We equip volunteer fire brigades, whose mechanics have hand tools and a small workshop.
We need a heavy-lift battery multirotor that carries a charged fire hose to roofs and upper floors and aims the jet of a fixed lance by flying.

1. Volume: 60 aircraft a year.
2. Payload: 150 kg of hose and water, hanging from the lance's inlet.
3. Mass ready to fly, with batteries and lance but without hose: at most 116.6 kg. The trailer allows no more.
4. Endurance: 10 minutes of hover with the full payload. Batteries are changed without tools, and no battery weighs more than 16 kg.
5. Water: our hoses end in a swivel nut G 1 1/2, so the inlet needs the male thread. The supply reaches 20 bar. With 5 bar left at the nozzle we want at least 200 litres a minute.
6. Size in flight: at most 5.2 m over the rotors.
7. Size in the trailer, lance fitted: at most 2.6 m long, 1.4 m wide and 2.6 m high. The crew stows it by hand, without tools and without unplugging power leads. Whatever is stowed stays put when pushed with 150 N at a motor.
8. If one motor stops at full payload, the aircraft stays level and lands.
9. A remote emergency stop cuts the power of all motors and does not depend on the flight electronics.
10. It works in rain and in its own spray, in air of up to 30 °C.
11. A brigade's mechanic can change a motor with hand tools.
12. Cost: at most €60,000 to build, batteries included.

## Design

### What 150 kg asks of the rotors

My mass estimate is 76.1 kg for frame, packs, rack and lance, plus eight arms at 5.56 kg each with collar, rotor and blades: 120.6 kg without cables. With the payload that makes 270.6 kg, or 2,655 N. Eight rotors hover at 332 N each.

A bought pair of carbon blades, 1,455 mm across, lifts about 320 N for 20 N m at 1,750 rpm. Hover then takes 20 × 332/320 = 20.8 N m, and the motor is rated at 24. The peak of 540 N takes about 34 N m, against a motor peak of 40. Total peak thrust is 4,320 N, 1.63 times the weight.

| Choice | Taken | Weighed | Why it loses |
|---|---|---|---|
| Rotors | eight | six | with one stopped, only four of the rest can balance lift, tilt and yaw: about 640 N each, against 540 |
| Discs | alternately above and below the arms | all in one plane | discs that just touch need 5.26 m; the limit is 5.2 |
| Stowing | arms fold up | arms fold down | the pivot is 1.01 m above the floor, the motor 1.18 m from it |
| | | removable arms | power leads would be unplugged |
| Hub plates | laser-cut aluminium | moulded carbon | lighter, but it needs tools and lay-up work at 60 a year; the cost aim decides |

With eight, the three remaining rotors of the failed one's direction carry 381, 473 and 473 N. Its two neighbours carry 467 N each and the far two 196. Lift, tilt and yaw then balance below 540 N.

The motors stand on a radius of 1,575 mm, so the span is 3,150 + 1,455 = 4,605 mm. Neighbouring discs overlap by 250 mm, in planes 249 mm apart.

### An arm to fold by hand and fly stiff

A hinge pin alone would leave play in flight. The pin is therefore meant to carry only the folding arm. A collar, M72 × 2, draws a 45° cone on the arm's plug against the root's face. At peak thrust that face sees 540 N × 1.173 m = 633 N m. Whether a collar tightened by hand keeps it shut against that, and the pin unloaded, isn't shown: the preload has to be worked out before release. A sprung plunger in a ring of 30 holes keeps the collar from working loose.

The carbon tube, 55 × 51 mm, bends most just beyond the plug: 571 N m over 4,258 mm³ is 134 MPa.

At 98° the arm has passed its balance point and leans on a stop. A sprung 13 mm latch enters its tongue. A push of 150 N at the motor is 177 N m, or 11.8 kN at the latch's radius of 15 mm, which presses the seat with about 210 MPa. The blades turn back along the arm first.

The hub is two 7075 plates 78 mm apart. Each arm puts 673 N m / 81 mm = 8.3 kN into each plate, through two 6 mm spring pins. The upper plate is in compression and is 3.42 mm thick; the lower is 2.28.

### Motor and propeller

The motor drives directly, without a gearbox. Its shaft runs in two 6003 bearings. The shaft's head and an end screw clamp the stack, so thrust passes either way and one motor serves upright and hanging. Vanes in the closed bell drive air through the windings.

Each blade pivots on a 12 mm bush seated in base and cap. The blade's pull, about 3.8 kN, gives 24 MPa in double shear over 2 × 80 mm².

### Hanging the hose under the middle

The inlet lies on the hub's axis, so the hose does not tip the aircraft. The lance tube bears on two saddles 730 mm apart. At the tee's edge, 735 N × 0.313 m over 3,230 mm³ gives 71 MPa. Each cross tube takes 118 N m over 1,244 mm³, or 95 MPa. 6061-T6 yields at about 275 MPa.

The rail's overhang puts 367 N × 0.122 m = 45 N m into each leg, by two blocks. Cut from 9.53 mm plate like the other clamps, these would see about 170 MPa, and 170 × 4,320/2,615 = 281 at peak thrust with the mass at its limit. They are 19.05 mm thick, which makes that 70. Their screws are tightened to 2 N m and pull about 2 kN each; at a lever of 12 mm over 206 mm³, and with 9 MPa of direct tension, that adds 127.

A 13 mm jet at 5 bar passes about 240 litres a minute and pushes back with about 130 N, which a tilt of 3° holds; the full 20 bar at the nozzle would make that 530 N and 11°. At 20 bar the end thrust in the lance is 5.3 kN. The tube's ends are swaged into three grooves of each fitting to hold it.

The rack has no side decks: they would carry nothing in hose work, and add 1.1 kg with their clamps.

### Power, leads and the stop

Four packs of 66.6 V and 30 Ah hold 8.0 kWh. One or two larger packs would exceed the 16 kg limit; these weigh 10.84 kg, of which I take 1.5 for case, switch and fuse. Packs of 40 Ah would hover for 13.6 minutes, but weigh 13.95 kg each, 12.4 kg more in all. Hover takes about 31 kW at the shafts, or 35 kW from the packs at 88 per cent efficiency. With 80 per cent of the charge used, that lasts 10.9 minutes.

The packs feed two copper rings in the hub. A 16 mm² pair runs from there through each root, fold and tube; its slack lies coiled in the tube. These pairs, 24 m of wire, and the packs' leads, 4.4 m of 35 mm², hold 3.4 + 1.4 = 4.8 kg of copper. The hose hangs free below.

The stop receiver has its own fused feed from the rings. Its four contacts open the packs' own switches.

### How the pieces are made

| Pieces | Material | Process | What it asks of the shape |
|---|---|---|---|
| Hub plates, rack decks | 7075-T6 | laser | flat, edges broken |
| Walls, cage panels | 5052-H32 | laser; cages welded | flat, tabs or butted edges |
| Narrow tube clamps | 6061-T6 | laser from 9.53 mm plate, the rack's leg blocks from 19.05, drilled | one thickness for all the others |
| Arm root, plug, collar | 7075-T6 | turned, milled | round joint faces |
| Carrier, bell | 6061-T6 | turned, milled | seats about one axis |
| Leg hoops, skids, rails | 6061-T6; skids 7075-T6 | bent or sawn tube | hoop bend radius 150 |
| Skid tees, rack corners, lance tee | A356 | cast, seats machined | cored sockets |
| Canopy | ASA | vacuum formed | 3.5° draft |
| Motor covers | ASA | moulded | 2 mm walls, draft |
| Blades, arm tubes | carbon | bought | standard bores |

### Assembly and service

The hub is wired on its lower plate. Roots and leg hoops are screwed on, then walls and upper plate close it. Skids, rack and cages follow, then the arms with their harness. Canopy and lance come next, packs after them, and blades last.

To change a motor, the mechanic removes cover, plugs and controller, undoes four M6 screws and lifts the motor off whole. A pack comes free once one thumb screw and one latching plug are undone.

### Check against the brief

| Need | Verdict |
|---|---|
| 1. 60 a year | met by cutting, turning and forming; the moulds for the motor covers, 240 of each a year, are not costed |
| 2. 150 kg | to be tested: hover torque 20.8 of 24 N m, before cables and the losses of overlapping discs; the rack's leg blocks see 70 + 127 = 197 MPa at peak thrust with the mass at its limit, against 275 at yield, if their screws are kept to 2 N m |
| 3. 116.6 kg | missed: about 120.6 kg without cables; the packs take 43.4 kg of it, and aluminium plates add to it; frame and arms must give up at least 4 kg, 4.8 more for the cables' copper, and what their insulation, the collar switches and the arms' fuses weigh; which pieces can be thinner has to be worked out |
| 4. 10 minutes; 16 kg | endurance to be tested, about 10.9 minutes, or 10.6 with the cables' copper, which leaves only 6 per cent for the losses of overlapping discs; packs met, 10.84 kg, no tools |
| 5. Water | thread met; flow, about 240 l/min, and the swaged joints at 20 bar to be tested |
| 6. 5.2 m | met: 4.61 m |
| 7. Trailer | size met: 2.31 × 1.23 × 2.28 m; stowing to be tested: plunger and latch are worked by hand, and the leads run through the fold, still plugged in, but whether the collar's preload can be set and released without a tool isn't shown; hold to be tested: about 210 MPa at the latch for a push along the fold, a sideways push still to be worked out |
| 8. One motor out | to be tested: balances at 473 of 540 N, but for about 30 N m, over the motors' rated 24, so it must land soon |
| 9. Stop | met by its own receiver, feed and contacts while link and leads are whole; a broken lead would leave its pack on, and through the rings all eight motors, so the receiver watches them, and a fault bars arming or calls for a landing |
| 10. Rain, 30 °C | to be tested: the closed motors run hot in loaded hover, at an estimated 135 °C or more; a hanging bell would hold water, so each of its six pockets has a drain hole |
| 11. Motor change | met |
| 12. €60,000 | not costed: pieces, moulds and labour must be priced before release; laser-cut aluminium, common clamps and a formed canopy serve it |

Three more weak spots stay open. The landing gear is rigid, so the flight controller must land at 0.5 m/s or less: the load on legs and cages at that speed, also with one motor out, has to be worked out, and if it is too high the gear needs springing. No sensor reports an open collar, and an unlocked arm folds up at take-off: each root needs a switch that bars arming until its collar is home, and calls for a landing if it backs off, since the plunger can be left up. Where it can feel the collar's last turn, 2 mm, and how its lead reaches the flight controller have to be worked out. The arms have no fuses of their own, so a shorted lead could burn or blow every pack's fuse in flight: each needs one at the plus ring that carries its motor's peak and blows before any pack's fuse or switch opens. Its rating has to be worked out against theirs, and its room in the hub with it.

The model that follows has neither the switches nor these fuses, nor the rest of the saving in mass, and all must be in before I release it.

design.py (build123d, millimetres) builds the pieces and their assembly, and ends with product, the parts list, where each made piece names the folder of its shop programs. Its other words: bodies: what moves as one, the first standing still; joins: how the copies of a body hold; joints: a tree, each at 0 in the pose drawn; stops: copies that meet at the end of a range; couples: gears, screws, belts and cables; followers: pushed along until they touch; springs: their two ends; cables: drawn only; order: each copy with the way it comes from, and how far; show: about six seconds of the product at work; carries: the load of its use; yearly: how many are made in a year; spec: the ratings, loads, sizes and flows of such a product; drives: what moves each axis; tools: tool points with their payload; balances: it walks, flies, swims or balances. Part 1 of 4:

FILE: design.py
"""Heavy-lift firefighting octocopter with a hose lance. The lance points along -y."""
import contextlib
import functools
import math

from build123d import *


# ---- Layout
ARM_Z = 990
ARM_COUNT, FIRST_ARM = 8, 22.5
MOTOR_R, PROP_D = 1575, 1455
TUBE_D, TUBE_BORE = 55, 51
SHEET, PLATE, DECK_SHEET = 2.28, 3.42, 1.9
LEAD_IN = 0.8
EDGE_BREAK = 0.3  # on both faces of hub plates, cage panels and rack decks, and in the rails' open ends
CLEAR = {3: 3.4, 4: 4.5, 5: 5.5, 6: 6.6}
PITCH = {3: 0.5, 4: 0.7, 5: 0.8, 6: 1, 8: 1.25}

# ---- Hub
HUB_H = 78
HUB_FLOOR, HUB_ROOF = ARM_Z - HUB_H / 2, ARM_Z + HUB_H / 2
HUB_TOP = HUB_ROOF + PLATE  # the upper plate is in compression, so it is the thicker one
UPPER_FLAT = 324
HATCH_OPENING, HATCH_D, HATCH_T, HATCH_SCREW_R, HATCH_SCREWS = 384, 414, 0.76, 200, 24
HATCH_FOAM, HATCH_GAP = 2, 1.4  # the gasket, free and squeezed
WALL_R, WALL_L, WALL_TAB, WALL_TAB_AT = 318, 168, 24, 48  # the walls are bedded in polyurethane sealant on plates and roots
RIM_R, RIM_L, RIM_T = 326, 164, 10  # the grey foam rim under the canopy's skirt
POST_D, POST_THREAD = 12.7, 15
SOCKET_AT, SOCKET_W, SOCKET_H, SOCKET_OUT, SOCKET_SCREW = 22, 22, 48, 16, 31
PLUG_W, PLUG_H, PLUG_L = 20, 46, 24
SOCKET_FLANGE, SOCKET_BOSS, SOCKET_THREAD, SOCKET_BACK = (36, 74, 8), 6, 7, 20  # the bosses set the gasket's squeeze, and their threads are blind
# A 12 mm finger enters the wells by 1.2, and stays 4.8 off the blades; unlike wells key the plug
POLE_AT, POLE_BLADE, POLE_WELLS, WELL_W, POLE_L, POLE_SUNK, POLE_PLAY = 14, (12, 3), (16, 18), 7, 15, 6, 0.3
SIGNAL_WELL, SIGNAL_PIN, SIGNAL_PITCH = 12, 1, 3  # six pins: the stop contact's pair, and the data bus with its return and screen
BARB_W, BARB_H, BARB_BACK, HOOK_T = 10, 0.8, 8, 1.5
DRAIN_R, DRAIN_D = 250, 3
BUTTON_AT, BUTTON_D, BUTTON_BACK = (0, 295), 16, 26
CAMERA_AT, CAMERA_SCREW, CAMERA_DROP, CAMERA_HOLE = (0, -298), 15, 62, 10

# ---- Electrics
BUS_T, BUS_W, BUS_POST_D, BUS_POST_THREAD, CLINCH_HOLE = 3.04, 22, 16, 8, 8.7
MINUS_R, MINUS_POST = 108, 25
PLUS_R, PLUS_POST = 72, 40
TERMINAL_SPREAD = 8
ARM_LUG, PACK_LUG, FEED_LUG = (12, 24, 7.5, 2), (15, 31, 10.6, 2), (11.6, 21, 3.3, 0.75)  # palm's width, reach, barrel, palm's thickness
FEED_FUSE = (11.6, 56, 9, 0.75)
BOARD_D, BOARD_T, BOARD_POST, BOARD_SCREW_R = 112, 1.6, 25, 49
BOARD_PLUG_R, BOARD_PLUG_H = 47, 15
PILOT_PLUGS, FEED_PLUGS = [(25, -25), (-25, -25), (0, -35)], [(6, BOARD_PLUG_R), (-6, BOARD_PLUG_R)]
RADIO_PLUG, CAMERA_PLUG, BUTTON_PLUG, STOP_PLUG, DATA_PLUG = (0, 33), (0, -BOARD_PLUG_R), (-BOARD_PLUG_R, 0), (BOARD_PLUG_R, 0), (-27, -12.5)
TRAY_AT, TRAY_SIZE, TRAY_T, BUFFER_AT = (0, -180), (150, 76), 3.04, (33, 18)
BUFFER_D, BUFFER_H, BUFFER_STUD = 12, 15, 8
PILOT_SIZE, PILOT_SCREW = (54, 80, 24), 28
RADIO_AT, RADIO_SIZE, RADIO_SCREW = (0, 200), (76, 56, 22), 28
RECEIVER_AT, RECEIVER_SIZE, RECEIVER_SCREW = (135, -135), (44, 50, 20), 15
RADIO_AERIALS, STOP_AERIAL, AERIAL_THREAD, AERIAL_PITCH = [(-130, 60), (-130, -60)], (-200, 0), 6.35, 0.706  # SMA, 1/4-36
AERIAL_OUT = [(AERIAL_THREAD, -9), (AERIAL_THREAD, 0), (11, 0), (11, 30), (9, 34), (7, 106), (4, 108)]
OUTLET_AT, OUTLET_THREAD, OUTLET_PITCH, OUTLET_H, ANTENNA_PLUG = (0, -235), 8, 0.5, 9, (6.5, 22)  # the antenna's M5 socket in the upper plate

# ---- Canopy; heights count from the upper plate, and sizes are those of its inside
CANOPY_SHEET, CANOPY_T, CANOPY_DRAFT, CANOPY_ROUND, CANOPY_LIP = 3, 2.1, 3.5, 3.5, 1.5
SKIRT_R, CANOPY_SIDE_TRIM, CANOPY_SCREW_R = 326.5, 332, 224
CANOPY_SKIRT = 61  # as deep as the router reaches beside the nose
SCALLOP_END, SCALLOP_MOUTH, LOBE_CORNER = (211, 41, 38), 53, 8.5
CANOPY_NOTCH = [(234, 34, 20), (324, 49, 0), (400, 49, 0)]
# facets of the roof: the azimuth toward which each falls, its height over the centre, its slope
ROOF_FACETS = [(40, 90, 0.18), (8, 127, 0.48), (-45, 210, 0.6), (-90, 288, 0.83), (45, 99, 0.265), (90, 100, 0.28)]
SHELF, SHELF_ROUND, ROOF_ROUND = 12, 20, 70
ROOF_RIB = [(40, -158, 104), (60, -150, 100), (52, 15, 77), (32, -180, 85), (70, -168, 82), (52, 15, 66)]
MAST_AT, MAST_SEAT, MAST_PAD_D, MAST_WELL_DRAFT = (0, -283), 24, 50, 9
MAST_D, MAST_WALL, MAST_L = 9.525, 1.2, 86  # the antenna's plug passes through mast and foot
MAST_THREAD, MAST_PITCH = 12, 1  # M12 x 1
MAST_FOOT_OUT = [(10.6, -10), (MAST_THREAD, -9.3), (MAST_THREAD, -1.6), (10.6, -1.6), (10.6, 0), (24, 0), (24, 8), (15, 9), (15, 17), (13, 19)]
MAST_FOOT_IN = [(7.2, -10), (7.2, 7), (9.6, 7), (9.6, 19)]
ANTENNA_OUT = [(16, 0), (18, 9), (96, 11), (105, 15), (105, 19), (98, 23), (50, 25)]
ANTENNA_SOCKET = 10

# ---- Arm fold; x runs outward along the arm
ROOT_R, ROOT_W = 350, 96
CHEEK_Y, FACET_FROM = 38, -14  # the hub's walls butt on the facets
FACET_TO = FACET_FROM - (ROOT_W / 2 - CHEEK_Y) / math.tan(math.radians(FIRST_ARM))
ROOT_CHEEK = [(0, ROOT_W / 2, 2), (FACET_FROM, ROOT_W / 2, 4), (FACET_TO, CHEEK_Y, 7), (-72, CHEEK_Y, 4), (-72, 25, 4), (-59, 25, 4), (-50, 34, 7), (-6, 34, 7)]
ROOT_SCREWS, ROOT_THREAD, ROOT_GAP = [(-10, 41), (-65.5, 31.5)], 12, (-28, 50)
# Two spring pins take the arm's 8 kN of shear into each plate. They are driven once the plate lies on its loose screws, and give to the holes' scatter
SHEAR_PIN_AT, SHEAR_PIN_D, SHEAR_PIN_L, SHEAR_PIN_PROUD, SHEAR_PIN_HOLE = (-21, 39.5), 6, 12, 1, 10
# The collar is a union nut: it screws on to the root, and its cone draws the plug's flange against the root's face
COLLAR_THREAD, COLLAR_PITCH, NOSE_D, NOSE_L = 72, 2, 68, 52  # M72 x 2
NOSE_OUT = [(69, 0), (69, 4), (COLLAR_THREAD, 4), (COLLAR_THREAD, 19), (NOSE_D, 21), (NOSE_D, NOSE_L - 1), (NOSE_D - 1.5, NOSE_L)]
WAY_D, WAY_FLAT, WAY_BEVEL, WAY_BEVEL_L = 54, -2.5, 2, 32  # cable way under the knuckle; the folded leads lie round its bevel
CHAMBER_D, CHAMBER_FROM, CHAMBER_TO = 60, -6, 19  # behind the knuckle the root is bored out
WAY_SEAL_T, WAY_SEAL_GRIP, WAY_SEAL_SLIT, WAY_CABLES = 10, 1.2, 0.6, [(-9, -12, 8), (9, -12, 8), (0, -8, 4)]
BUSH_CABLES = [(-4.5, -11), (4.5, -11), (0, -5.5)]
PIN_D, PIN_SEAT, PIN_EYE, PIN_L, PIN_BACK, PIN_UP = 8, 7.97, 8.1, 30, 9.5, 22
KNUCKLE_W, KNUCKLE_L, TONGUE_W, TONGUE_R, TONGUE_TAIL, TONGUE_PLAY = 32, 26.5, 14, 11, 16.2, 0.2
LUG_ROUND, STOP_L, STOP_SCOOP, PIN_WELL = 10.5, 12, 6.5, 10
FOLD_RANGE = 98  # so far past centre that every arm leans on its stop and leaves its latch free to be pressed
# The fold latch rides on the tongue's side and springs into a half-round seat in its tail when the arm is up. The seat wraps it both ways: 150 N at the motor,
# 177 N m, press it with about 210 MPa. Its screw stands off centre, clear of the tail, and that screw's head is the release button
LATCH_R, LATCH_ANGLE, LATCH_D, LATCH_L, LATCH_EDGE, LATCH_TRAVEL, LATCH_SLOT = 15, 273, 13, 20, 0.3, 8, (1.6, 1.5)
STEM_D, STEM_L, STEM_HEAD, STEM_THREAD, STEM_OFFSET = 4, 35, (7, 3), 7, 3.5
LATCH_SPRING_D, LATCH_SPRING_WIRE, LATCH_SPRING_L, LATCH_SPRING_FREE, LATCH_SPRING_COILS = 6.6, 0.6, 9, 23, 8
STEM_END = STEM_L - TONGUE_W / 2
LATCH_BORES = [(STEM_D + 0.3, 0), (STEM_HEAD[0] + 0.4, STEM_END - LATCH_SPRING_L), (14, STEM_END + 2)]  # for stem, spring and fingertip, and where each begins
FLANGE_L, FLANGE_CONE, PLUG_D, PLUG_DEPTH = 25, 5, 50.8, 90
PLUG_END = FLANGE_L + PLUG_DEPTH
ARM_PLUG_OUT = [(NOSE_D - 0.4, 0), (NOSE_D, 0.4), (NOSE_D, FLANGE_L - FLANGE_CONE), (NOSE_D - 2 * FLANGE_CONE, FLANGE_L), (PLUG_D, FLANGE_L), (PLUG_D, PLUG_END - 2), (PLUG_D - 1, PLUG_END)]
MOUTH_D, MOUTH_DROP, MOUTH_L, BUSH_BORE, BUSH_FLANGE = 30, 5, 6, 25, (33, 2)
ARM_PLUG_IN = [(53, MOUTH_L), (53, 19), (45, 19), (45, 45), (48, PLUG_END)]
COLLAR_GAP, COLLAR_D, COLLAR_L, COLLAR_FLATS, COLLAR_FACETS = 3, 82, 100, 79, 12
COLLAR_BAND = 18  # left round over the thread
COLLAR_BORE, COLLAR_NECK, COLLAR_TRAVEL = NOSE_D + 0.1, TUBE_D + 0.5, 60
COLLAR_SEAT = NOSE_L + FLANGE_L - FLANGE_CONE - COLLAR_GAP
COLLAR_OUT = [(COLLAR_D - 1, 0), (COLLAR_D, 0.5), (COLLAR_D, 74), (65, 84), (65, COLLAR_L - 2), (62, COLLAR_L)]
COLLAR_IN = [(COLLAR_THREAD + 1, 0), (COLLAR_THREAD, 0.5), (COLLAR_THREAD, 17), (74, 17), (74, 38), (69.5, 38), (COLLAR_BORE, 39),
             *((d, COLLAR_SEAT + (NOSE_D - d) / 2) for d in (COLLAR_BORE, COLLAR_NECK)), (COLLAR_NECK, COLLAR_L)]
SEAL_AT, SEAL_GROOVE_D, SEAL_GROOVE_W, SEAL_CORD = 92, 58.3, 3, 2
# A sprung plunger under the collar drops into a ring of holes in the plug's flange, so the collar can't work back
INDEX_AT, INDEX_HOLES, INDEX_D, INDEX_DEPTH = 10, 30, 4.4, 4
CATCH_THREAD, CATCH_PITCH, CATCH_SHANK, CATCH_PIN, CATCH_TRAVEL, CATCH_HEX = 8, 0.75, 5, 4, 4, (10, 3)
CATCH_AT = NOSE_L + INDEX_AT - COLLAR_GAP
TWIST_R, TWIST_PITCH, TWIST_TURNS = 17, 240, 3  # the cables' slack for the fold lies coiled in the tube

# ---- Drive unit; the origin is on the motor's axis at the arm's, z runs toward the propeller
CLAMP_FROM, CLAMP_TO, CLAMP_D, CLAMP_BORE, CLAMP_CHANNEL = -108, -52, 63, 55.05, 36
CLAMP_LUG, CLAMP_LUG_Z, CLAMP_SLIT, CLAMP_ROUND, PINCH_SEAT = 41.5, (-9, 14), 2, 8, 9.5
PINCH_AT, PINCH_Y, TUBE_PIN_AT = (-100, -60), 36, -80
TUBE_START = ROOT_R + NOSE_L + FLANGE_L
TUBE_L = MOTOR_R + CLAMP_TO - TUBE_START
DECK_Z, DECK_T, DECK_TAIL, DECK_BEVEL = 42, 6, -104, 3
DECK_TOP = DECK_Z + DECK_T
HOUSING = [(78, 42, 8), (30, 77, 8), (-55, 77, 8), (-80, 46, 7)]
DECK_SCREWS, DECK_THREAD = [(-72, 24.5), (-95, 24.5)], 12
DECK_LAND, DECK_BRIDGE = 102, (-45, -8)  # outside the land and the bridge to the clamp the deck is sunk as deep as its bevel, so that the air leaves the bell freely
DECK_WINDOW = (23, 42.5)
LEAD_AT, LEAD_SLOT, PHASE_D, PHASE_PITCH = (-20, 56), (28, 13), 7, 7.5  # the phase leads' way through the deck
CAP_SCREW_AT = (-91, 9)
COVER_WALL, COVER_DRAFT, COVER_BOSS_D, COVER_CORNER, COVER_ROUND = 2, 1.5, 7.4, 6, 3
COVER_SCREWS = (-10, 50)
BELLY_TAIL, BELLY_ROOF = -155, [(52, -35, 10), (79, -24, 0)]
BELLY_SIDE = [(-160, -40), (-160, DECK_TOP), (-106, DECK_TOP), (-104.5, DECK_Z)]
HOOD_TAIL, HOOD_ROOF = -170, [(20, -45, 10), (46, -29, 10), (79, -17, 0)]
HOOD_SIDE = [(-119, -50), (-150, 30), (-152, 66), (-112, 66), (-104.5, DECK_Z)]
NOTCH_D, COVER_VENT, COVER_VENT_D = 56.4, (-33, 26), 8
NOTCH_LEAN = 4  # the notch's flanks lean, so that the mould's halves shut on a taper there
AIR_XS, AIR_YS, AIR_SLOT = (-28, 8, 44), (11, 22, 33, 44), (32, 8)  # cooling air comes in under the controller and behind it
BELLY_DRAIN = (-90, 0)
BELLY_WEEPS, BELLY_WEEP_D = [(-84, HOUSING[-1][1], -27), (-50, HOUSING[1][1], -18)], 4
CAP_FRONT, CAP_H, FIN_L, FIN_W, FIN_H, FIN_AT, CAP_TONGUE = -106, 11, 19, 84, 29, (-143.5, -117.5), (-83, 36)
CAP_LUG = (4, 18, 13)  # on the inner fin's face, above the tube
CAP_FILLET, FIN_BEVEL, FIN_MOUTH = COVER_WALL / 2, 2.5, 0.7  # the fillet runs in every inside corner, and the fins' hollows have rounded mouths
ESC_FROM, ESC_TO, ESC_W, ESC_Z, ESC_FOOT = -22, 62, 80, (5, 31), -26
ESC_SCREW, ESC_EAR = (0, 47), 4
FINS, FIN_PITCH, FIN_DEPTH, FAN_W, FAN_H = 14, 5.5, 22, 50, 10  # the controller's heat sink and its fan
SHELL, SHELL_L, SHELL_IN = (24, 12), 28, 12  # the shell of the arm's and of the motor's plug
ARM_SOCKET_Z, PHASE_SOCKET = 18, (23, LEAD_AT[1], 26)
SPIGOT_D, MOTOR_BOLT_R = 42, 33
BEARING_BORE, BEARING_D, BEARING_W, BEARING_Z = 17, 35, 10, (44, 92)  # 6003
STATOR_D, STATOR_BORE, STATOR_Z, STATOR_H, SLOTS = 138, 90, 61, 25, 36
KEY_D, KEY_R = 7, 47  # the key takes the torque; stator and magnet ring are bonded with heat-cured epoxy for 180 C
TOWER_TOP = BEARING_Z[1] + BEARING_W
CARRIER_OUT = [(SPIGOT_D - 1, BEARING_Z[0]), (SPIGOT_D - 0.05, BEARING_Z[0] + 0.5), (SPIGOT_D - 0.05, DECK_TOP), (STATOR_BORE - 1, DECK_TOP), (STATOR_BORE - 1, STATOR_Z - 6), (94, STATOR_Z - 3), (94, STATOR_Z),
               (STATOR_BORE - 0.1, STATOR_Z), (STATOR_BORE - 0.1, STATOR_Z + STATOR_H - 0.7), (STATOR_BORE - 1.5, STATOR_Z + STATOR_H), (SPIGOT_D, STATOR_Z + STATOR_H), (SPIGOT_D, TOWER_TOP)]
BEARING_SEAT = BEARING_D - 0.04  # P7, as light alloy needs: tight up to 115 C, and on retaining compound beyond. It takes 0.01 of the bearings' play, so they are of class C3
BEARING_PRELOAD = 0.1  # the sleeve is so much shorter than the shoulders stand apart; it is faced to suit its pair of bearings, for 200 N
CARRIER_IN = [(BEARING_D + 1, BEARING_Z[0]), (BEARING_SEAT, BEARING_Z[0] + 0.5), (BEARING_SEAT, BEARING_Z[0] + BEARING_W), (32, BEARING_Z[0] + BEARING_W), (32, BEARING_Z[1]),
              (BEARING_SEAT, BEARING_Z[1]), (BEARING_SEAT, TOWER_TOP - 0.5), (BEARING_D + 1, TOWER_TOP)]
CARRIER_WINDOW, CARRIER_SPOKE, SPOKE_TOP, CARRIER_THREAD = (21.5, 42), 12, 70, 12
RING_D, RING_BORE, MAGNET_BORE, RING_Z, MAGNETS = 149.1, 144, 139.4, (STATOR_Z - 2, STATOR_Z + STATOR_H + 2), 42
BELL_D, BELL_RIM, BELL_TOP, BELL_ROOF, BELL_BOSS = 153, 54, 112, TOWER_TOP + 1, 22
BELL_OUT = [(BELL_D - 1, BELL_RIM), (BELL_D, BELL_RIM + 0.5), (BELL_D, 105), (126, BELL_TOP)]
# Vanes under the roof draw air in by the deck's windows and drive it down through the stator's slots and out at the rim
VANE_Z, VANE_FROM, VANE_T, VANES, VANE_GAP, FAN_D = 95, 27, 3, 6, 16, 147
BELL_IN = [(RING_D + 1, BELL_RIM), (RING_D + 0.1, BELL_RIM + 1), (RING_D + 0.1, RING_Z[1]), (FAN_D, RING_Z[1]), (FAN_D, VANE_Z), (50, VANE_Z), (50, TOWER_TOP), (BEARING_BORE - 0.02, TOWER_TOP),
           (BEARING_BORE - 0.02, BELL_TOP)]
BELL_POCKET, BELL_RIBS, BELL_SKIN = (VANE_FROM, 65), {0: 12, 60: VANE_T, 120: VANE_T}, 2.5
BELL_DRAINS, BELL_DRAIN_D = [(0, -56), (0, 56), (48, 28), (-48, 28), (-48, -28), (48, -28)], 3  # one in each pocket, since a hanging bell would hold rain
SHAFT_HEAD_D, SHAFT_HEAD_H, SHAFT_END, SHAFT_THREAD = 22, 3, BEARING_Z[0] + 0.4, 18
SHAFT_OUT = [(BEARING_BORE - 1.6, SHAFT_END), (BEARING_BORE, SHAFT_END + 1.2), (BEARING_BORE, BELL_TOP), (SHAFT_HEAD_D - 0.05, BELL_TOP), (SHAFT_HEAD_D - 0.05, BELL_TOP + SHAFT_HEAD_H - 0.5),
             (SHAFT_HEAD_D - 1.05, BELL_TOP + SHAFT_HEAD_H)]
SHAFT_HOLLOW, SHAFT_HOLLOW_L, SHAFT_WASHER = 10, 42, (21, 8.4, 4)
SLEEVE_D, SLEEVE_BORE, SLEEVE_L = 22, 17.2, BEARING_Z[1] - BEARING_Z[0] - BEARING_W - BEARING_PRELOAD
INNER_RING_Z = (BEARING_Z[0] + BEARING_PRELOAD, BEARING_Z[1])

# ---- Propeller
PIVOT_R, PROP_W, PROP_DISC = 48, 44, 64
PROP_BASE_T, PROP_GAP, PROP_CAP_T, CAP_BEVEL, CAP_BOSS = 5, 15, 6, 1.5, (38, 1.5)
# Each blade turns on a bush that sits in bored seats of base and cap, and carries its 3.8 kN in double shear. The screw through it only clamps, with 8 kN over 26 of grip
PIVOT_D, PIVOT_PLAY, PIVOT_BORE, PIVOT_SEATS, PIVOT_EDGE, PIVOT_HEAD_WELL = 12, 0.04, 6.4, (3, 2), 0.3, 12
PIVOT_L = PROP_GAP + sum(PIVOT_SEATS)
PROP_POST, PROP_POST_GAP, PROP_SCREW = (10, 25.5), 13.4, (17.5, 13)
WASHER_D, WASHER_T, BLADE_PLAY = 38, 0.8, 0.2
SPRING_D, SPRING_BORE, SPRING_T, SPRING_H, SPRING_GROOVE = 29.6, 24.7, 0.4, 1.5, 3.175  # 2.6 high when free; its 45 N keep a blade where it is put
SPRING_MEAN = (SPRING_D + SPRING_BORE) / 2
BLADE_T, BLADE_NECK = PROP_GAP - 2 * WASHER_T - BLADE_PLAY, 26
BLADE_Z, PROP_CAP_Z = BELL_TOP + PROP_BASE_T + WASHER_T + BLADE_T / 2, BELL_TOP + PROP_BASE_T + PROP_GAP
BLADE_RANGE, BLADE_STOWED = 91, 86
# A pair of blades lifts 320 N at 1750 rpm for 20 N m, and 555 N at 2300 rpm for 35 N m.
# radius, leading edge, trailing edge, thickness, pitch angle, camber, droop; the corners between rows are rounded
BLADE_SECTIONS = [(72, 21, -21, 12, 0, 0, 0), (95, 21, -26, 10, 6, 0.5, 0), (130, 24, -44, 8, 15, 2, 0), (165, 28, -62, 6.8, 20, 3.5, 0), (220, 30, -57, 6, 19, 3.5, 0),
                  (400, 30, -43, 4.6, 14.5, 3.2, 0), (600, 28, -29, 3.4, 10.5, 2.4, 1), (690, 24, -23, 2.8, 9, 1.8, 3), (PROP_D / 2, 12, -21, 2.4, 8, 1.1, 6)]
BLADE_STATIONS = 36

# ---- Landing gear; u runs outward from a leg and v up along it, both from the skid's axis. It is rigid: the flight controller lands it at 0.5 m/s at most
TRACK, SKID_Z, SPLAY, LEG_Y = 880, 32, 6.5, 243
LEG_D, GEAR_WALL, HOOP_Z, HOOP_BEND, LEG_FOOT = 44.45, 1.2, 905, 150, 27
SKID_L, SKID_CAP_AT = 1332, 590
SKID_CAP_OUT = [(49, 0), (64, 83), (64, 86.5, 2.5), (30, 90, 100)]
SKID_CAP_IN = [(LEG_D - 0.5, 0), (LEG_D - 0.5, SKID_L / 2 - SKID_CAP_AT)]
TEE_W, TEE_L, TEE_TOP, TEE_RIVET, GLUE_GAP = 52, 54, 75, 55, 0.3
RIVET_D, RIVET_HOLE = 4.8, 4.9
MOUNT_X, MOUNT_W, MOUNT_SPAN, MOUNT_EAR = 169, 30, 29, 13
CLAMP_W, CLAMP_GAP, CLAMP_EDGE, STRAP_T, STRAP_EAR = 9.53, 0.5, 6, 5, 12
LEG_SPAN, RAIL_SPAN = 29, 26
DOWEL_D, DOWEL_L, DOWEL_IN = 3, 10, 3.5  # a spring pin sets each saddle on its tube

# ---- Battery cages
CAGE_CLAMP_V, CAGE_SADDLE = (362, 596), 37
STRIP_T, STRIP_W, STRIP_V, STRIP_OFFSET = 6.35, 86, (352, 606), 6
STRIP_SCREWS_Y, STRIP_SCREWS_V = 203, (412, 460, 508, 556)
CAGE_U, CAGE_V, CAGE_L, CAGE_W, CAGE_H, CAGE_FLOOR = CAGE_SADDLE + STRIP_T, 388, 568, 175, 197, 8
CAGE_INSIDE = CAGE_W - 2 * PLATE
CAGE_COLUMNS, CAGE_ROWS, CAGE_WINDOW = (57, 143, 229), (50, 138), (70, 75)
END_ROWS, END_WINDOW = (48, 144), (132, 66)
CAGE_SKIRT, CAGE_SKIRT_L, CAGE_LUG_W = 15, 526, 30
DIVIDER_BAR = 14
PACK_SIZE, PACK_Y, PACK_LOCK, PACK_LEAD = (158, 274, 310), 141, 104, -48
PACK_OFFSET = 3  # leaves room on the inside for the foot of a pack that is tipped out
LOCATOR_AT, LOCATOR_HOLE, LOCATOR_CONE = 50, 8, [(24, 0), (24, 1.5), (4, 18)]  # plug-welded from below
PACK_V = CAGE_V + CAGE_FLOOR + PLATE
HANDLE_L, HANDLE_W, HANDLE_H, HANDLE_CREST, HANDLE_WELL = 170, 28, 25, 80, (60, 90, 18)

# ---- Payload rack
RAIL_D, RAIL_V, LEG_SADDLE, LEG_SADDLE_W, RAIL_SADDLE = 38.1, 282, 31, 19.05, 26  # the leg saddles are thicker than the other clamps: the rail's overhang bends them
RAIL_U = -(LEG_SADDLE + RAIL_SADDLE)
RAIL_X = TRACK / 2 + RAIL_U * math.cos(math.radians(SPLAY)) - RAIL_V * math.sin(math.radians(SPLAY))
RAIL_Z = SKID_Z + RAIL_U * math.sin(math.radians(SPLAY)) + RAIL_V * math.cos(math.radians(SPLAY))
CROSS_Y, CROSS_SHORT = 365, 24
CORNER_D, CORNER_RUN, CORNER_BRANCH, CORNER_RIVETS = 45, (-24, 52), 95, (50, 80)
CORNER_RELIEF, CORNER_FILLET = RAIL_D + GLUE_GAP - 2, 1  # under the cross tube's seat the branch is cored down to the run's wall, so that the casting has no heavy place
RAIL_L, CROSS_L = 2 * (CROSS_Y - CORNER_RUN[0]), 2 * (RAIL_X - CROSS_SHORT)
RAIL_RIVET = 38
RACK_TOP = RAIL_Z + RAIL_SADDLE
# half outlines: along the tube, inward from it, corner radius
LANCE_DECK = [(200, -36, 6), (200, 55, 6), (175, 90, 10), (52, 125, 90), (34, 275, 8)]
LANCE_DECK_WINDOW, LANCE_DECK_CLAMPS = [(80, 42, 10), (80, 60, 10), (14, 125, 10)], (190,)

# ---- Lance; the profiles count forward from the tube's front end
LANCE_Z, LANCE_D, LANCE_WALL, LANCE_TAIL, COUPLING_Y = 388, 60.325, 1.2, 410, -1180
LANCE_BORE = LANCE_D - 2 * LANCE_WALL
# Coupling and bulkhead have the same spigot. Each end of the tube is swaged down behind its shoulder and into its three grooves, on a steel mandrel, to hold
# the 5.3 kN of end thrust; an O-ring ahead of them seals. The lance is proved at 30 bar. Heights count from the tube's end
NECK_D, NECK_L, NECK_SHOULDER, NECK_ROUND = 56.5, 26, 3.5, 3
NECK_BORE, NECK_GROOVE, NECK_GROOVES = 53.9, (53.1, 3), (-7, -13, -19)
SPIGOT_LAND, SPIGOT_L, SPIGOT_BORE, SPIGOT_RING, SPIGOT_GROOVE = 57.6, 40, 49, (54, 2.5), (54, -34.4, -31)
SPIGOT_OUT = [(SPIGOT_LAND - 1.6, -SPIGOT_L), (SPIGOT_LAND, 2 - SPIGOT_L), (SPIGOT_LAND, -NECK_L - 0.2), (NECK_BORE, NECK_SHOULDER - NECK_L - 0.4), (NECK_BORE, 0)]
LANCE_MOUTH = 59.8  # before it is swaged, each end is countersunk wider than its greased O-ring, and deburred
PORT_SINK = 40  # the port is countersunk and deburred, since the tee's forward ring passes over it
LANCE_SPAN, LANCE_CLAMP_W, LANCE_THREAD, LANCE_FOOT, LANCE_FOOT_T, LANCE_BEARER = 36, 28, 13, 68, 6, 30
LANCE_RISE = LANCE_Z - RACK_TOP - DECK_SHEET
INLET_D, INLET_PITCH, INLET_BORE, INLET_END, INLET_THREAD = 47.8, 2.309, 34, -76, 18  # G 1 1/2
INLET_OUT = [(INLET_D - 3, INLET_END), (INLET_D, INLET_END + 1.5), (INLET_D, INLET_END + INLET_THREAD), (INLET_D - 4, INLET_END + INLET_THREAD), (INLET_D - 4, 0)]
LANCE_TEE_OUT = [(66, -52), (68, -50), (68, 30), (73, 32), (73, 42), (69, 44), (69, 50), (73, 52), (73, 70), (67, 76)]
TEE_BORE, TEE_FLARE = LANCE_D + GLUE_GAP, 3
TEE_SEALS, TEE_RING, TEE_GROOVE = (-27, 26), (60, 2), (63.5, 3)  # an O-ring on each side of the port
PORT_SEAT, PORT_BORE, PORT_TOP = (37, 2), 30, -21  # a bush in the inlet keys the tee to the tube's port
PORT_OUT = [(PORT_SEAT[0] - 0.2, INLET_END), (PORT_SEAT[0] - 0.2, INLET_END + PORT_SEAT[1]), (INLET_BORE - 0.1, INLET_END + PORT_SEAT[1]), (INLET_BORE - 0.1, PORT_TOP - 1.5), (INLET_BORE - 2, PORT_TOP)]
BULKHEAD_RIM, BULKHEAD_FLOOR = 2, 4
BULKHEAD_OUT = [*SPIGOT_OUT, (NECK_D, 0), (NECK_D, BULKHEAD_RIM - 1), (NECK_D - 1, BULKHEAD_RIM)]
BULKHEAD_IN = [(SPIGOT_BORE, BULKHEAD_FLOOR - SPIGOT_L), (SPIGOT_BORE, BULKHEAD_RIM)]
NOZZLE_THREAD, NOZZLE_PITCH, TIP_THREAD, TIP_PITCH = 64, 2, 42, 1.5  # M64 x 2 and M42 x 1.5
GASKET_T, GASKET_SET, WATER_WAY = 2, 1.6, 34
# The way converges in a cone and a tangent arc to a plain jet of two diameters: 480 litres a minute at 20 bar. From there the jet flies free in the guard
JET_D, JET_CONE, JET_BLEND, JET_END, GUARD_D = 13, 23, 32, 347, 29
COUPLING_OUT = [*SPIGOT_OUT, (66, 0), (68, 1), (68, 27), (87, 27), (90, 29), (90, 43), (87, 45), (61, 45), (61, 50), (NOZZLE_THREAD, 50), (NOZZLE_THREAD, 62.5), (61, 64)]
COUPLING_IN = [(52, -SPIGOT_L), (SPIGOT_BORE, 4 - SPIGOT_L), (SPIGOT_BORE, -6), (52, 2), (52, 64)]
NOZZLE_SEAT, TIP_SEAT = COUPLING_OUT[-1][1] + GASKET_SET, 290 + GASKET_SET
NOZZLE_OUT = [(80, 45), (80, 52), (87, 52), (90, 54), (90, 68), (87, 70), (76, 72), (74, 84), (65, 96), (44, 275), (39.6, 275), (39.6, 278), (TIP_THREAD, 278), (TIP_THREAD, 288.8), (39.6, 290)]
NOZZLE_IN = [(NOZZLE_THREAD, 45), (NOZZLE_THREAD, NOZZLE_SEAT - 3), (64.6, NOZZLE_SEAT - 3), (64.6, NOZZLE_SEAT), (52, NOZZLE_SEAT), (52, 135), (WATER_WAY, 170), (WATER_WAY, 290)]
TIP_OUT = [(47, 275), (50, 277), (50, 314), (47, 316), (42, 316), (33, 441), (38, 444), (38, 451), (36, 453)]
TIP_IN = [(TIP_THREAD, 275), (TIP_THREAD, TIP_SEAT - 2.5), (TIP_THREAD + 0.6, TIP_SEAT - 2.5), (TIP_THREAD + 0.6, TIP_SEAT), (WATER_WAY, TIP_SEAT), (JET_D, TIP_SEAT + JET_CONE, JET_BLEND),
          (JET_D, JET_END), (GUARD_D, JET_END), (GUARD_D, 453)]
HOSE_D, HOSE_BORE, HOSE_END = 31, 25, -810
SWIVEL_OUT = [(54, 16), (58, 14), (58, -4), (52, -6), (52, -12), (58, -14), (58, -30), (54, -32), (54, -66), (HOSE_D, -66), (HOSE_D, -120)]
FERRULE_OUT = [(50, -66), (50, -84), (44, -88)]
BOOT_OUT = [(42, -88), (33, -165)]

LOW, HIGH = (Align.CENTER, Align.CENTER, Align.MIN), (Align.CENTER, Align.CENTER, Align.MAX)
ALONG_X = Plane((0, 0, 0), x_dir=(0, 1, 0), z_dir=(0, 0, -1))
ALONG_Y = Plane.XY
UP, DOWN = (0, 0, 1), (0, 0, -1)
AZIMUTHS = [FIRST_ARM + k * 360 / ARM_COUNT for k in range(ARM_COUNT)]
BAYS = [k * 360 / ARM_COUNT for k in range(ARM_COUNT)]
DIAGONALS = BAYS[1::2]


# ================================================================ Sketch helpers
def polar(radius, angle):
    return radius * math.cos(math.radians(angle)), radius * math.sin(math.radians(angle))


def turned_by(point, angle):
    return tuple(Vector(point[0], point[1]).rotate(Axis.Z, angle))[:2]


def both_sides(half):
    """An outline that is symmetric about its first axis."""
    return half + [(p[0], -p[1], *p[2:]) for p in reversed(half)]


def four(x, y):
    return [(x, y), (-x, y), (-x, -y), (x, -y)]


def outline(corners, plane=Plane.XY):
    """A face through corners (x, y) or (x, y, radius)."""
    if sum(a[0] * b[1] - a[1] * b[0] for a, b in zip(corners, corners[1:] + corners[:1])) < 0:
        corners = corners[::-1]
    with BuildSketch(plane) as sketch:
        Polygon(*[p[:2] for p in corners], align=None)
        for p in corners:
            if len(p) > 2 and p[2]:
                fillet(sketch.vertices().sort_by_distance((p[0], p[1], 0))[0], p[2])
    return sketch.sketch


def half_section(outside, inside=None, plane=Plane.XZ):
    """Half of a turned piece, from corners (diameter, height) or (diameter, height, radius); without an inside, or short of an end, it is solid there."""
    inside = list(inside or [])
    start, end = outside[0][1], outside[-1][1]
    if not inside:
        inside = [(0, start), (0, end)]
    if inside[0][1] != start:
        inside = [(0, start), (0, inside[0][1])] + inside
    if inside[-1][1] != end:
        inside = inside + [(0, inside[-1][1]), (0, end)]
    return outline([(d / 2, *rest) for d, *rest in outside + inside[::-1]], plane)


def sectors(radii, spokes, corner):
    """The windows of a ring between spokes {angle: width}; each spoke runs right across."""
    with BuildSketch() as sketch:
        Circle(radii[1])
        Circle(radii[0], mode=Mode.SUBTRACT)
        for angle, width in spokes.items():
            Rectangle(3 * radii[1], width, rotation=angle, mode=Mode.SUBTRACT)
        fillet(sketch.vertices(), corner)
    return sketch.sketch


def hole(at, way, d, depth):
    """A round cutter that enters at a point and goes the given way."""
    return Solid.make_cylinder(d / 2, depth, Plane(at, z_dir=way))


def tapped(at, way, d, depth):
    """A blind thread, with the tap drill three pitches deeper."""
    return hole(at, way, d, depth) + hole(at, way, d - PITCH[d], depth + 3 * PITCH[d])


def socket_core(at, way, d, depth):
    """From a socket's floor outward, with a lead-in at the mouth."""
    mouth = Plane(Vector(at) + Vector(way) * (depth - LEAD_IN), z_dir=way)
    return hole(at, way, d, depth) + Solid.make_cone(d / 2, d / 2 + LEAD_IN, LEAD_IN, mouth)


def turned(outside, inside=None):
    with BuildPart() as piece:
        revolve(half_section(outside, inside), Axis.Z)
    return piece.part


def ring(d, bore, height):
    with BuildPart() as piece:
        Cylinder(d / 2, height, align=LOW)
        Hole(bore / 2)
    return piece.part


# ================================================================ Hub
ROOT_HOLES = [turned_by((ROOT_R + x, y), a) for a in AZIMUTHS for x, y in both_sides(ROOT_SCREWS)]
SHEAR_PIN_HOLES = [turned_by((ROOT_R + x, y), a) for a in AZIMUTHS for x, y in both_sides([SHEAR_PIN_AT])]
HATCH_HOLES = [polar(HATCH_SCREW_R, k * 360 / HATCH_SCREWS) for k in range(HATCH_SCREWS)]
POST_HOLES, NUT_HOLES = four(MOUNT_X, LEG_Y - MOUNT_SPAN), four(MOUNT_X, LEG_Y + MOUNT_SPAN)
CANOPY_HOLES = [polar(CANOPY_SCREW_R, a) for a in AZIMUTHS]
BUS_POST_HOLES = [polar(r, a) for r in (MINUS_R, PLUS_R) for a in DIAGONALS]
BOARD_HOLES = [polar(BOARD_SCREW_R, a) for a in DIAGONALS]
CAMERA_HOLES = [(CAMERA_AT[0] + s * CAMERA_SCREW, CAMERA_AT[1]) for s in (-1, 1)]
BUFFER_HOLES = [(TRAY_AT[0] + x, TRAY_AT[1] + y) for x, y in four(*BUFFER_AT)]
RADIO_HOLES = [(RADIO_AT[0] + s * RADIO_SCREW, RADIO_AT[1]) for s in (-1, 1)]
RECEIVER_HOLES = [(RECEIVER_AT[0] + s * RECEIVER_SCREW, RECEIVER_AT[1]) for s in (-1, 1)]
AERIALS = RADIO_AERIALS + [STOP_AERIAL]
PACK_TERMINALS, FEED_TERMINALS = ([side + s * TERMINAL_SPREAD for side in sides for s in (-1, 1)] for sides in ((0, 180), (90,)))
FEED_TERMINALS += [270 + TERMINAL_SPREAD]  # the stop receiver's own
TERMINALS = AZIMUTHS + PACK_TERMINALS + FEED_TERMINALS


def bay_edge(flat, side):
    """How far out along an arm the hub's flat is met, at that distance to the side."""
    return (flat - side * math.sin(math.radians(FIRST_ARM))) / math.cos(math.radians(FIRST_ARM))


def frame_holes():
    """What both hub plates have: holes for roots and posts, slots for the walls."""
    with BuildSketch() as sketch:
        with Locations(ROOT_HOLES + POST_HOLES):
            Circle(CLEAR[6] / 2)
        with Locations(SHEAR_PIN_HOLES):
            Circle(SHEAR_PIN_D / 2)
        with PolarLocations(WALL_R + SHEET / 2, ARM_COUNT), Locations((0, -WALL_TAB_AT), (0, WALL_TAB_AT)):
            Rectangle(SHEET + 0.3, WALL_TAB + 0.3)
    return sketch.sketch


def make_lower_plate():
    with BuildPart() as plate:
        with BuildSketch():
            add(outline([(*turned_by((ROOT_R, s * ROOT_W / 2), a), 6) for a in AZIMUTHS for s in (-1, 1)]))
            add(frame_holes(), mode=Mode.SUBTRACT)
            for places, d in ((NUT_HOLES, CLEAR[6]), (BUS_POST_HOLES + CAMERA_HOLES, CLEAR[4]), (BOARD_HOLES + BUFFER_HOLES + RADIO_HOLES + RECEIVER_HOLES, CLEAR[3]), ([BUTTON_AT], BUTTON_D + 0.2),
                              ([CAMERA_AT], CAMERA_HOLE), (AERIALS, CLEAR[6]), ([polar(DRAIN_R, a) for a in BAYS[::2]], DRAIN_D)):
                with Locations(places):
                    Circle(d / 2, mode=Mode.SUBTRACT)
        extrude(amount=SHEET)
    return plate.part


def make_upper_plate():
    foot = bay_edge(UPPER_FLAT, ROOT_W / 2)
    tab = [(foot, -ROOT_W / 2, 2), (ROOT_R, -ROOT_W / 2, 2), (ROOT_R, ROOT_W / 2, 2), (foot, ROOT_W / 2, 2)]
    with BuildPart() as plate:
        with BuildSketch():
            add(outline([(*turned_by(p, a), p[2]) for a in AZIMUTHS for p in tab]))
            add(frame_holes(), mode=Mode.SUBTRACT)
            for places, d in (([(0, 0)], HATCH_OPENING), (CANOPY_HOLES + HATCH_HOLES, 3), ([OUTLET_AT], OUTLET_THREAD + 0.2)):
                with Locations(places):
                    Circle(d / 2, mode=Mode.SUBTRACT)
        extrude(amount=PLATE)
    return plate.part


def hatch_plan():
    with BuildSketch() as plan:
        Circle(HATCH_D / 2)
        with Locations(HATCH_HOLES):
            Circle(CLEAR[3] / 2, mode=Mode.SUBTRACT)
    return plan.sketch


def make_hatch():
    with BuildPart() as hatch:
        extrude(hatch_plan(), HATCH_T)
    return hatch.part


def make_hatch_gasket():
    with BuildPart() as gasket:
        extrude(hatch_plan(), HATCH_FOAM)
        Hole(HATCH_OPENING / 2)
    return gasket.part


RIM_H = HUB_TOP - CANOPY_SKIRT - HUB_FLOOR + 1


def make_skirt_rim():
    with BuildPart() as rim:
        with BuildSketch():
            add(outline([(-RIM_L / 2, 0, 4), (RIM_L / 2, 0, 4), (RIM_L / 2, RIM_H), (-RIM_L / 2, RIM_H)]))
        extrude(amount=RIM_T)
    return rim.part


def make_side_wall():
    with BuildPart() as wall:
        with BuildSketch():
            Rectangle(WALL_L, HUB_H - 0.2)
            with GridLocations(2 * WALL_TAB_AT, 0, 2, 1):
                Rectangle(WALL_TAB, HUB_H + 2 * SHEET - 0.4)
        extrude(amount=SHEET)
    return wall.part


def make_socket_wall():
    with BuildPart() as wall:
        add(make_side_wall())
        with BuildSketch():
            with GridLocations(2 * SOCKET_AT, 0, 2, 1):
                Rectangle(SOCKET_W + 0.5, SOCKET_H + 0.5)
            with Locations(four(SOCKET_AT, SOCKET_SCREW)):
                Circle(CLEAR[3] / 2)
        extrude(amount=SHEET, mode=Mode.SUBTRACT)
    return wall.part

def make_socket_gasket():
    with BuildPart() as gasket:
        with BuildSketch():
            RectangleRounded(*SOCKET_FLANGE[:2], 3)
            Rectangle(SOCKET_W + 0.2, SOCKET_H + 0.2, mode=Mode.SUBTRACT)
            with Locations(both_sides([(0, SOCKET_SCREW)])):
                Circle(SOCKET_BOSS / 2 + 0.1, mode=Mode.SUBTRACT)
        extrude(amount=HATCH_FOAM)
    return gasket.part


def make_hub_post():
    with BuildPart() as post:
        Cylinder(POST_D / 2, HUB_H, align=LOW)
        chamfer(post.edges().filter_by(GeomType.CIRCLE), 0.5)
        add([tapped((0, 0, 0), UP, 6, POST_THREAD), tapped((0, 0, HUB_H), DOWN, 6, POST_THREAD)], mode=Mode.SUBTRACT)
    return post.part


def bus_ring(radius):
    with BuildPart() as bus:
        with BuildSketch():
            Circle(radius + BUS_W / 2)
            Circle(radius - BUS_W / 2, mode=Mode.SUBTRACT)
            for angles, d in ((DIAGONALS, CLEAR[4]), (TERMINALS, CLINCH_HOLE)):
                with Locations([polar(radius, a) for a in angles]):
                    Circle(d / 2, mode=Mode.SUBTRACT)
        extrude(amount=BUS_T)
    return bus.part


def make_minus_bus():
    return bus_ring(MINUS_R)


def make_plus_bus():
    return bus_ring(PLUS_R)


def make_power_board():
    with BuildPart() as board:
        Cylinder(BOARD_D / 2, BOARD_T, align=LOW)
        with Locations(BOARD_HOLES):
            Hole(3.2 / 2)
    return board.part


def make_pilot_tray():
    with BuildPart() as tray:
        with BuildSketch():
            RectangleRounded(*TRAY_SIZE, 6)
            with Locations(four(*BUFFER_AT) + both_sides([(0, PILOT_SCREW)])):
                Circle(CLEAR[3] / 2, mode=Mode.SUBTRACT)
        extrude(amount=TRAY_T)
    return tray.part


# ================================================================ Canopy
def canopy_roof(skin):
    """Rounded facets that run out in a flat shelf."""
    with BuildPart() as roof:
        Box(2.6 * ROOT_R, 2.6 * ROOT_R, ROOT_R)
        for a, high, slope in ROOF_FACETS:
            for azimuth in sorted({a % 360, (180 - a) % 360}):
                normal = Vector(*polar(slope, azimuth), 1).normalized()
                split(bisect_by=Plane(Vector(0, 0, high) - normal * ROOF_ROUND, z_dir=normal), keep=Keep.BOTTOM)
        offset(amount=ROOF_ROUND + skin)
        with Locations((0, 0, SHELF + skin)):
            Box(4 * ROOT_R, 4 * ROOT_R, ROOT_R, align=HIGH)
        shelf = roof.faces().filter_by(Plane.XY).sort_by(Axis.Z)[-1]
        fillet(shelf.inner_wires()[0].edges(), SHELF_ROUND - skin)
    return roof.part


def drafted(plan, skin, low, high):
    """A prism whose plan holds at z = 0, grown by `skin`."""
    lean = math.tan(math.radians(CANOPY_DRAFT))
    return Solid.make_loft([(Pos(0, 0, z) * offset(plan, skin - z * lean, mode=Mode.PRIVATE)).face().outer_wire() for z in (low, high)], ruled=True)


def canopy_table(plan, skin):
    with BuildPart() as table:
        add(drafted(plan, skin, -CANOPY_SKIRT - 10, skin))
        fillet(table.edges().group_by(Axis.Z)[-1], CANOPY_LIP + skin)
    return table.part


def mast_well(skin):
    radius, depth = MAST_PAD_D / 2 - skin, 70
    with BuildPart() as well:
        with Locations((*MAST_AT, MAST_SEAT + skin)):
            Cone(radius, radius + depth * math.tan(math.radians(MAST_WELL_DRAFT)), depth, align=LOW)
        fillet(well.edges().group_by(Axis.Z)[0], CANOPY_ROUND - skin)
    return well.part


@functools.cache
def canopy_form(skin):
    """The forming tool with a skin of this thickness on it: eight lobes on a table."""
    scallop = both_sides([SCALLOP_END, (bay_edge(SKIRT_R, SCALLOP_MOUTH), SCALLOP_MOUTH, LOBE_CORNER)])
    star = outline([(*turned_by(p, a), p[2]) for a in AZIMUTHS for p in scallop[2:] + scallop[:2]])
    tables = outline([(*polar(bay_edge(SKIRT_R - 1.5, 0), a), 10) for a in AZIMUTHS]), outline([(x, y, 10) for x, y in four(CANOPY_SIDE_TRIM + 30, 100)])
    ribs = [offset(ConvexPolyhedron([(s * x, y, z) for x, y, z in ROOF_RIB], mode=Mode.PRIVATE), CANOPY_ROUND + skin, mode=Mode.PRIVATE) for s in (-1, 1)]
    with BuildPart() as form:
        add(drafted(star, skin, -CANOPY_SKIRT - 10, 125))
        add(canopy_roof(skin), mode=Mode.INTERSECT)
        walls = set(form.faces().filter_by(lambda face: 0 < face.normal_at().Z < 0.3).edges())
        rim = form.faces().filter_by(lambda face: face.normal_at().Z > 0.6).edges().filter_by(walls.__contains__)
        for start in rim.sort_by(SortBy.LENGTH, reverse=True):  # the rim is one smooth loop: the first edge that takes the blend carries it all round
            with contextlib.suppress(ValueError):
                fillet(start, CANOPY_ROUND + skin)
                break
        add(mast_well(skin), mode=Mode.SUBTRACT)
        front = form.faces().filter_by(lambda face: face.inner_wires()).sort_by(Axis.Y)[0]
        fillet(front.inner_wires()[0].edges(), CANOPY_LIP + skin)
        add([*(canopy_table(plan, skin) for plan in tables), *ribs])
    return form.part


def canopy_notches():
    with BuildSketch() as sketch:
        with PolarLocations(0, ARM_COUNT, FIRST_ARM):
            add(outline(both_sides(CANOPY_NOTCH)))
    return sketch.sketch


def make_canopy():
    outside, inside = canopy_form(CANOPY_T), canopy_form(0)
    with BuildPart() as canopy:
        add(outside)
        add(inside, mode=Mode.SUBTRACT)
        with Locations((0, 0, -CANOPY_SKIRT)):
            Box(2 * CANOPY_SIDE_TRIM, 3 * ROOT_R, ROOT_R, align=LOW, mode=Mode.INTERSECT)
        extrude(canopy_notches(), ROOT_R, both=True, mode=Mode.SUBTRACT)
        add([hole((x, y, -1), UP, CLEAR[3], CANOPY_T + 2) for x, y in CANOPY_HOLES] + [hole((*MAST_AT, MAST_SEAT - 1), UP, MAST_THREAD + 0.5, CANOPY_T + 2)], mode=Mode.SUBTRACT)
    return canopy.part


def make_mast_foot():
    return turned(MAST_FOOT_OUT, MAST_FOOT_IN)


def make_mast():
    return ring(MAST_D, MAST_D - 2 * MAST_WALL, MAST_L)


# ================================================================ Arm fold
def lug_side():
    """The nose from the side: the plug's face swings round the lugs and comes to lie flat on their slope."""
    def on_slope(behind, above=0):
        x, z = turned_by((PIN_BACK + above, behind), FOLD_RANGE)
        return NOSE_L - PIN_BACK + x, PIN_UP + z

    ridge, rear = PIN_UP + PIN_BACK * math.tan(math.radians(FOLD_RANGE / 2)), on_slope(STOP_L + STOP_SCOOP, HUB_H / 2)
    return outline([(0, 0), (NOSE_L, 0), (NOSE_L, ridge, LUG_ROUND), (*on_slope(STOP_L + STOP_SCOOP), STOP_SCOOP), rear, (0, rear[1])], Plane.XZ)


def root_plan():
    return outline(both_sides(ROOT_CHEEK))


def root_way():
    with BuildSketch() as way:
        Circle(WAY_D / 2)
        with Locations((0, WAY_FLAT)):
            Rectangle(WAY_D, WAY_D, align=(Align.CENTER, Align.MIN), mode=Mode.SUBTRACT)
        fillet(way.vertices().group_by(Axis.Y)[-1], 7)
    return way.sketch


def root_fork():
    """The cheeks are forked to save weight."""
    with BuildSketch(Plane.XZ) as fork:
        with Locations((ROOT_GAP[0], 0)):
            RectangleRounded(ROOT_W, ROOT_GAP[1], 12, align=(Align.MAX, Align.CENTER))
    return fork.sketch


LATCH_AT = (NOSE_L - PIN_BACK + polar(LATCH_R, LATCH_ANGLE)[0], PIN_UP + polar(LATCH_R, LATCH_ANGLE)[1])
STEM_AT = (LATCH_AT[0] + polar(STEM_OFFSET, LATCH_ANGLE)[0], LATCH_AT[1] + polar(STEM_OFFSET, LATCH_ANGLE)[1])
NOTCH_AT = polar(LATCH_R, LATCH_ANGLE - FOLD_RANGE)
NOTCH_FLOOR = LATCH_TRAVEL - TONGUE_W / 2
INDEX_WAYS = [Vector(0, *polar(1, 270 + k * 360 / INDEX_HOLES)) for k in range(INDEX_HOLES)]


def make_arm_root():
    pin_x, (latch_x, latch_z) = NOSE_L - PIN_BACK, LATCH_AT
    with BuildPart() as root:
        extrude(root_plan(), HUB_H / 2, both=True)
        revolve(half_section(NOSE_OUT, plane=ALONG_X), Axis.X)
        add(hole((CHAMBER_TO, 0, 0), (-1, 0, 0), CHAMBER_D, CHAMBER_TO - ROOT_GAP[0]), mode=Mode.SUBTRACT)
        extrude(Plane.YZ.offset(NOSE_L) * root_way(), CHAMBER_TO - NOSE_L, mode=Mode.SUBTRACT)
        with BuildSketch(Plane.YZ.offset(NOSE_L)):
            with Locations((0, WAY_FLAT - 0.5)):
                SlotCenterToCenter(WAY_BEVEL_L, 2 * WAY_BEVEL + 1)
        extrude(amount=-WAY_BEVEL - 0.2, taper=45, mode=Mode.SUBTRACT)
        with Locations((NOSE_L, 0, WAY_FLAT)):  # the slot for the tongue leaves two lugs
            Box(KNUCKLE_L, TONGUE_W + TONGUE_PLAY, NOSE_D, align=(Align.MAX, Align.CENTER, Align.MIN), mode=Mode.SUBTRACT)
        with BuildSketch(Plane.XZ):
            with Locations((1, PIN_UP)):
                Rectangle(NOSE_L, HUB_H / 2, align=(Align.MIN, Align.MIN))
            add(Plane.XZ.to_local_coords(lug_side()), mode=Mode.SUBTRACT)
        extrude(amount=NOSE_D, both=True, mode=Mode.SUBTRACT)
        extrude(root_fork(), ROOT_W, both=True, mode=Mode.SUBTRACT)
        add(hole((pin_x, -KNUCKLE_W, PIN_UP), (0, 1, 0), PIN_SEAT, 2 * KNUCKLE_W), mode=Mode.SUBTRACT)
        add([hole((pin_x, s * KNUCKLE_W / 2, PIN_UP), (0, s, 0), PIN_WELL, KNUCKLE_W) for s in (-1, 1)], mode=Mode.SUBTRACT)
        add(hole((latch_x, 0, latch_z), (0, -1, 0), LATCH_D + 0.1, NOSE_D), mode=Mode.SUBTRACT)
        for d, start in LATCH_BORES:
            add(hole((STEM_AT[0], start, STEM_AT[1]), (0, 1, 0), d, NOSE_D), mode=Mode.SUBTRACT)
        add([tapped((x, y, s * HUB_H / 2), (0, 0, -s), 6, ROOT_THREAD) for x, y in both_sides(ROOT_SCREWS) for s in (-1, 1)], mode=Mode.SUBTRACT)
        add([hole((x, y, s * HUB_H / 2), (0, 0, -s), SHEAR_PIN_D, SHEAR_PIN_HOLE) for x, y in both_sides([SHEAR_PIN_AT]) for s in (-1, 1)], mode=Mode.SUBTRACT)
    return root.part


def make_root_seal():
    """Foam that shuts the hub's end of the cable way; the cables go in by its slits."""
    with BuildPart() as seal:
        with BuildSketch():
            Circle(CHAMBER_D / 2 + WAY_SEAL_GRIP)
            for y, z, d in WAY_CABLES:
                with Locations((y, z)):
                    Circle(d / 2 - 0.25, mode=Mode.SUBTRACT)
                    Rectangle(WAY_SEAL_SLIT, CHAMBER_D, align=(Align.CENTER, Align.MAX), mode=Mode.SUBTRACT)
        extrude(amount=WAY_SEAL_T)
    return seal.part


def make_fold_latch():
    with BuildPart() as latch:
        Cylinder(LATCH_D / 2, LATCH_L, align=HIGH)
        chamfer(latch.edges().filter_by(GeomType.CIRCLE), LATCH_EDGE)
        add(tapped((0, STEM_OFFSET, 0), DOWN, 3, STEM_THREAD + 1), mode=Mode.SUBTRACT)
        with Locations((0, 0, -LATCH_L)):  # for a screwdriver
            Box(LATCH_D, *LATCH_SLOT, align=LOW, mode=Mode.SUBTRACT)
    return latch.part


def make_latch_spring():
    return ring(LATCH_SPRING_D, LATCH_SPRING_D - 2 * LATCH_SPRING_WIRE, LATCH_SPRING_L)


def tongue_side():
    """About the fold pin."""
    with BuildSketch() as side:
        Circle(TONGUE_TAIL)
        Rectangle(2 * TONGUE_TAIL, 2 * TONGUE_R, mode=Mode.INTERSECT)
        split(bisect_by=Plane.YZ.offset(PIN_BACK), keep=Keep.BOTTOM)
    return side.sketch


def make_arm_plug():
    with BuildPart() as plug:
        revolve(half_section(ARM_PLUG_OUT, ARM_PLUG_IN, ALONG_X), Axis.X)
        with BuildSketch(Plane.XZ):
            with Locations((-PIN_BACK, PIN_UP)):
                add(tongue_side())
                Circle(PIN_EYE / 2, mode=Mode.SUBTRACT)
        extrude(amount=TONGUE_W / 2, both=True)
        add(hole((NOTCH_AT[0] - PIN_BACK, NOTCH_FLOOR, NOTCH_AT[1] + PIN_UP), (0, -1, 0), LATCH_D + 0.2, TONGUE_W), mode=Mode.SUBTRACT)
        add(hole((0, 0, -MOUTH_DROP), (1, 0, 0), MOUTH_D, MOUTH_L), mode=Mode.SUBTRACT)
        add([hole(Vector(INDEX_AT, 0, 0) + out * (NOSE_D / 2 - INDEX_DEPTH), out, INDEX_D, 2 * INDEX_DEPTH) for out in INDEX_WAYS], mode=Mode.SUBTRACT)
    return plug.part


BUSH_L = MOUTH_L + BUSH_FLANGE[1]
BUSH_OUT = [(MOUTH_D - 0.5, 0), (MOUTH_D + 0.08, 0.5), (MOUTH_D + 0.08, MOUTH_L), (BUSH_FLANGE[0], MOUTH_L), (BUSH_FLANGE[0], BUSH_L)]
BUSH_IN = [(28.5, 0), (26.4, 1), (BUSH_BORE, 3), (BUSH_BORE, BUSH_L - 3), (26.4, BUSH_L - 1), (28.5, BUSH_L)]


def make_cable_bush():
    return turned(BUSH_OUT, BUSH_IN)


def collar_grip():
    with BuildSketch() as grip:
        RegularPolygon(COLLAR_FLATS / 2, COLLAR_FACETS, major_radius=False, rotation=180 / COLLAR_FACETS)
    return grip.sketch


def make_lock_collar():
    with BuildPart() as collar:
        revolve(half_section(COLLAR_OUT, COLLAR_IN), Axis.Z)
        with BuildSketch(Plane.XY.offset(COLLAR_BAND)):
            Circle(COLLAR_D)
            add(collar_grip(), mode=Mode.SUBTRACT)
        extrude(amount=COLLAR_L, mode=Mode.SUBTRACT)
        with Locations((0, 0, SEAL_AT)):
            Cylinder(SEAL_GROOVE_D / 2, SEAL_GROOVE_W, mode=Mode.SUBTRACT)
        add(hole((0, 0, CATCH_AT), (1, 0, 0), CATCH_THREAD, COLLAR_D), mode=Mode.SUBTRACT)
    return collar.part
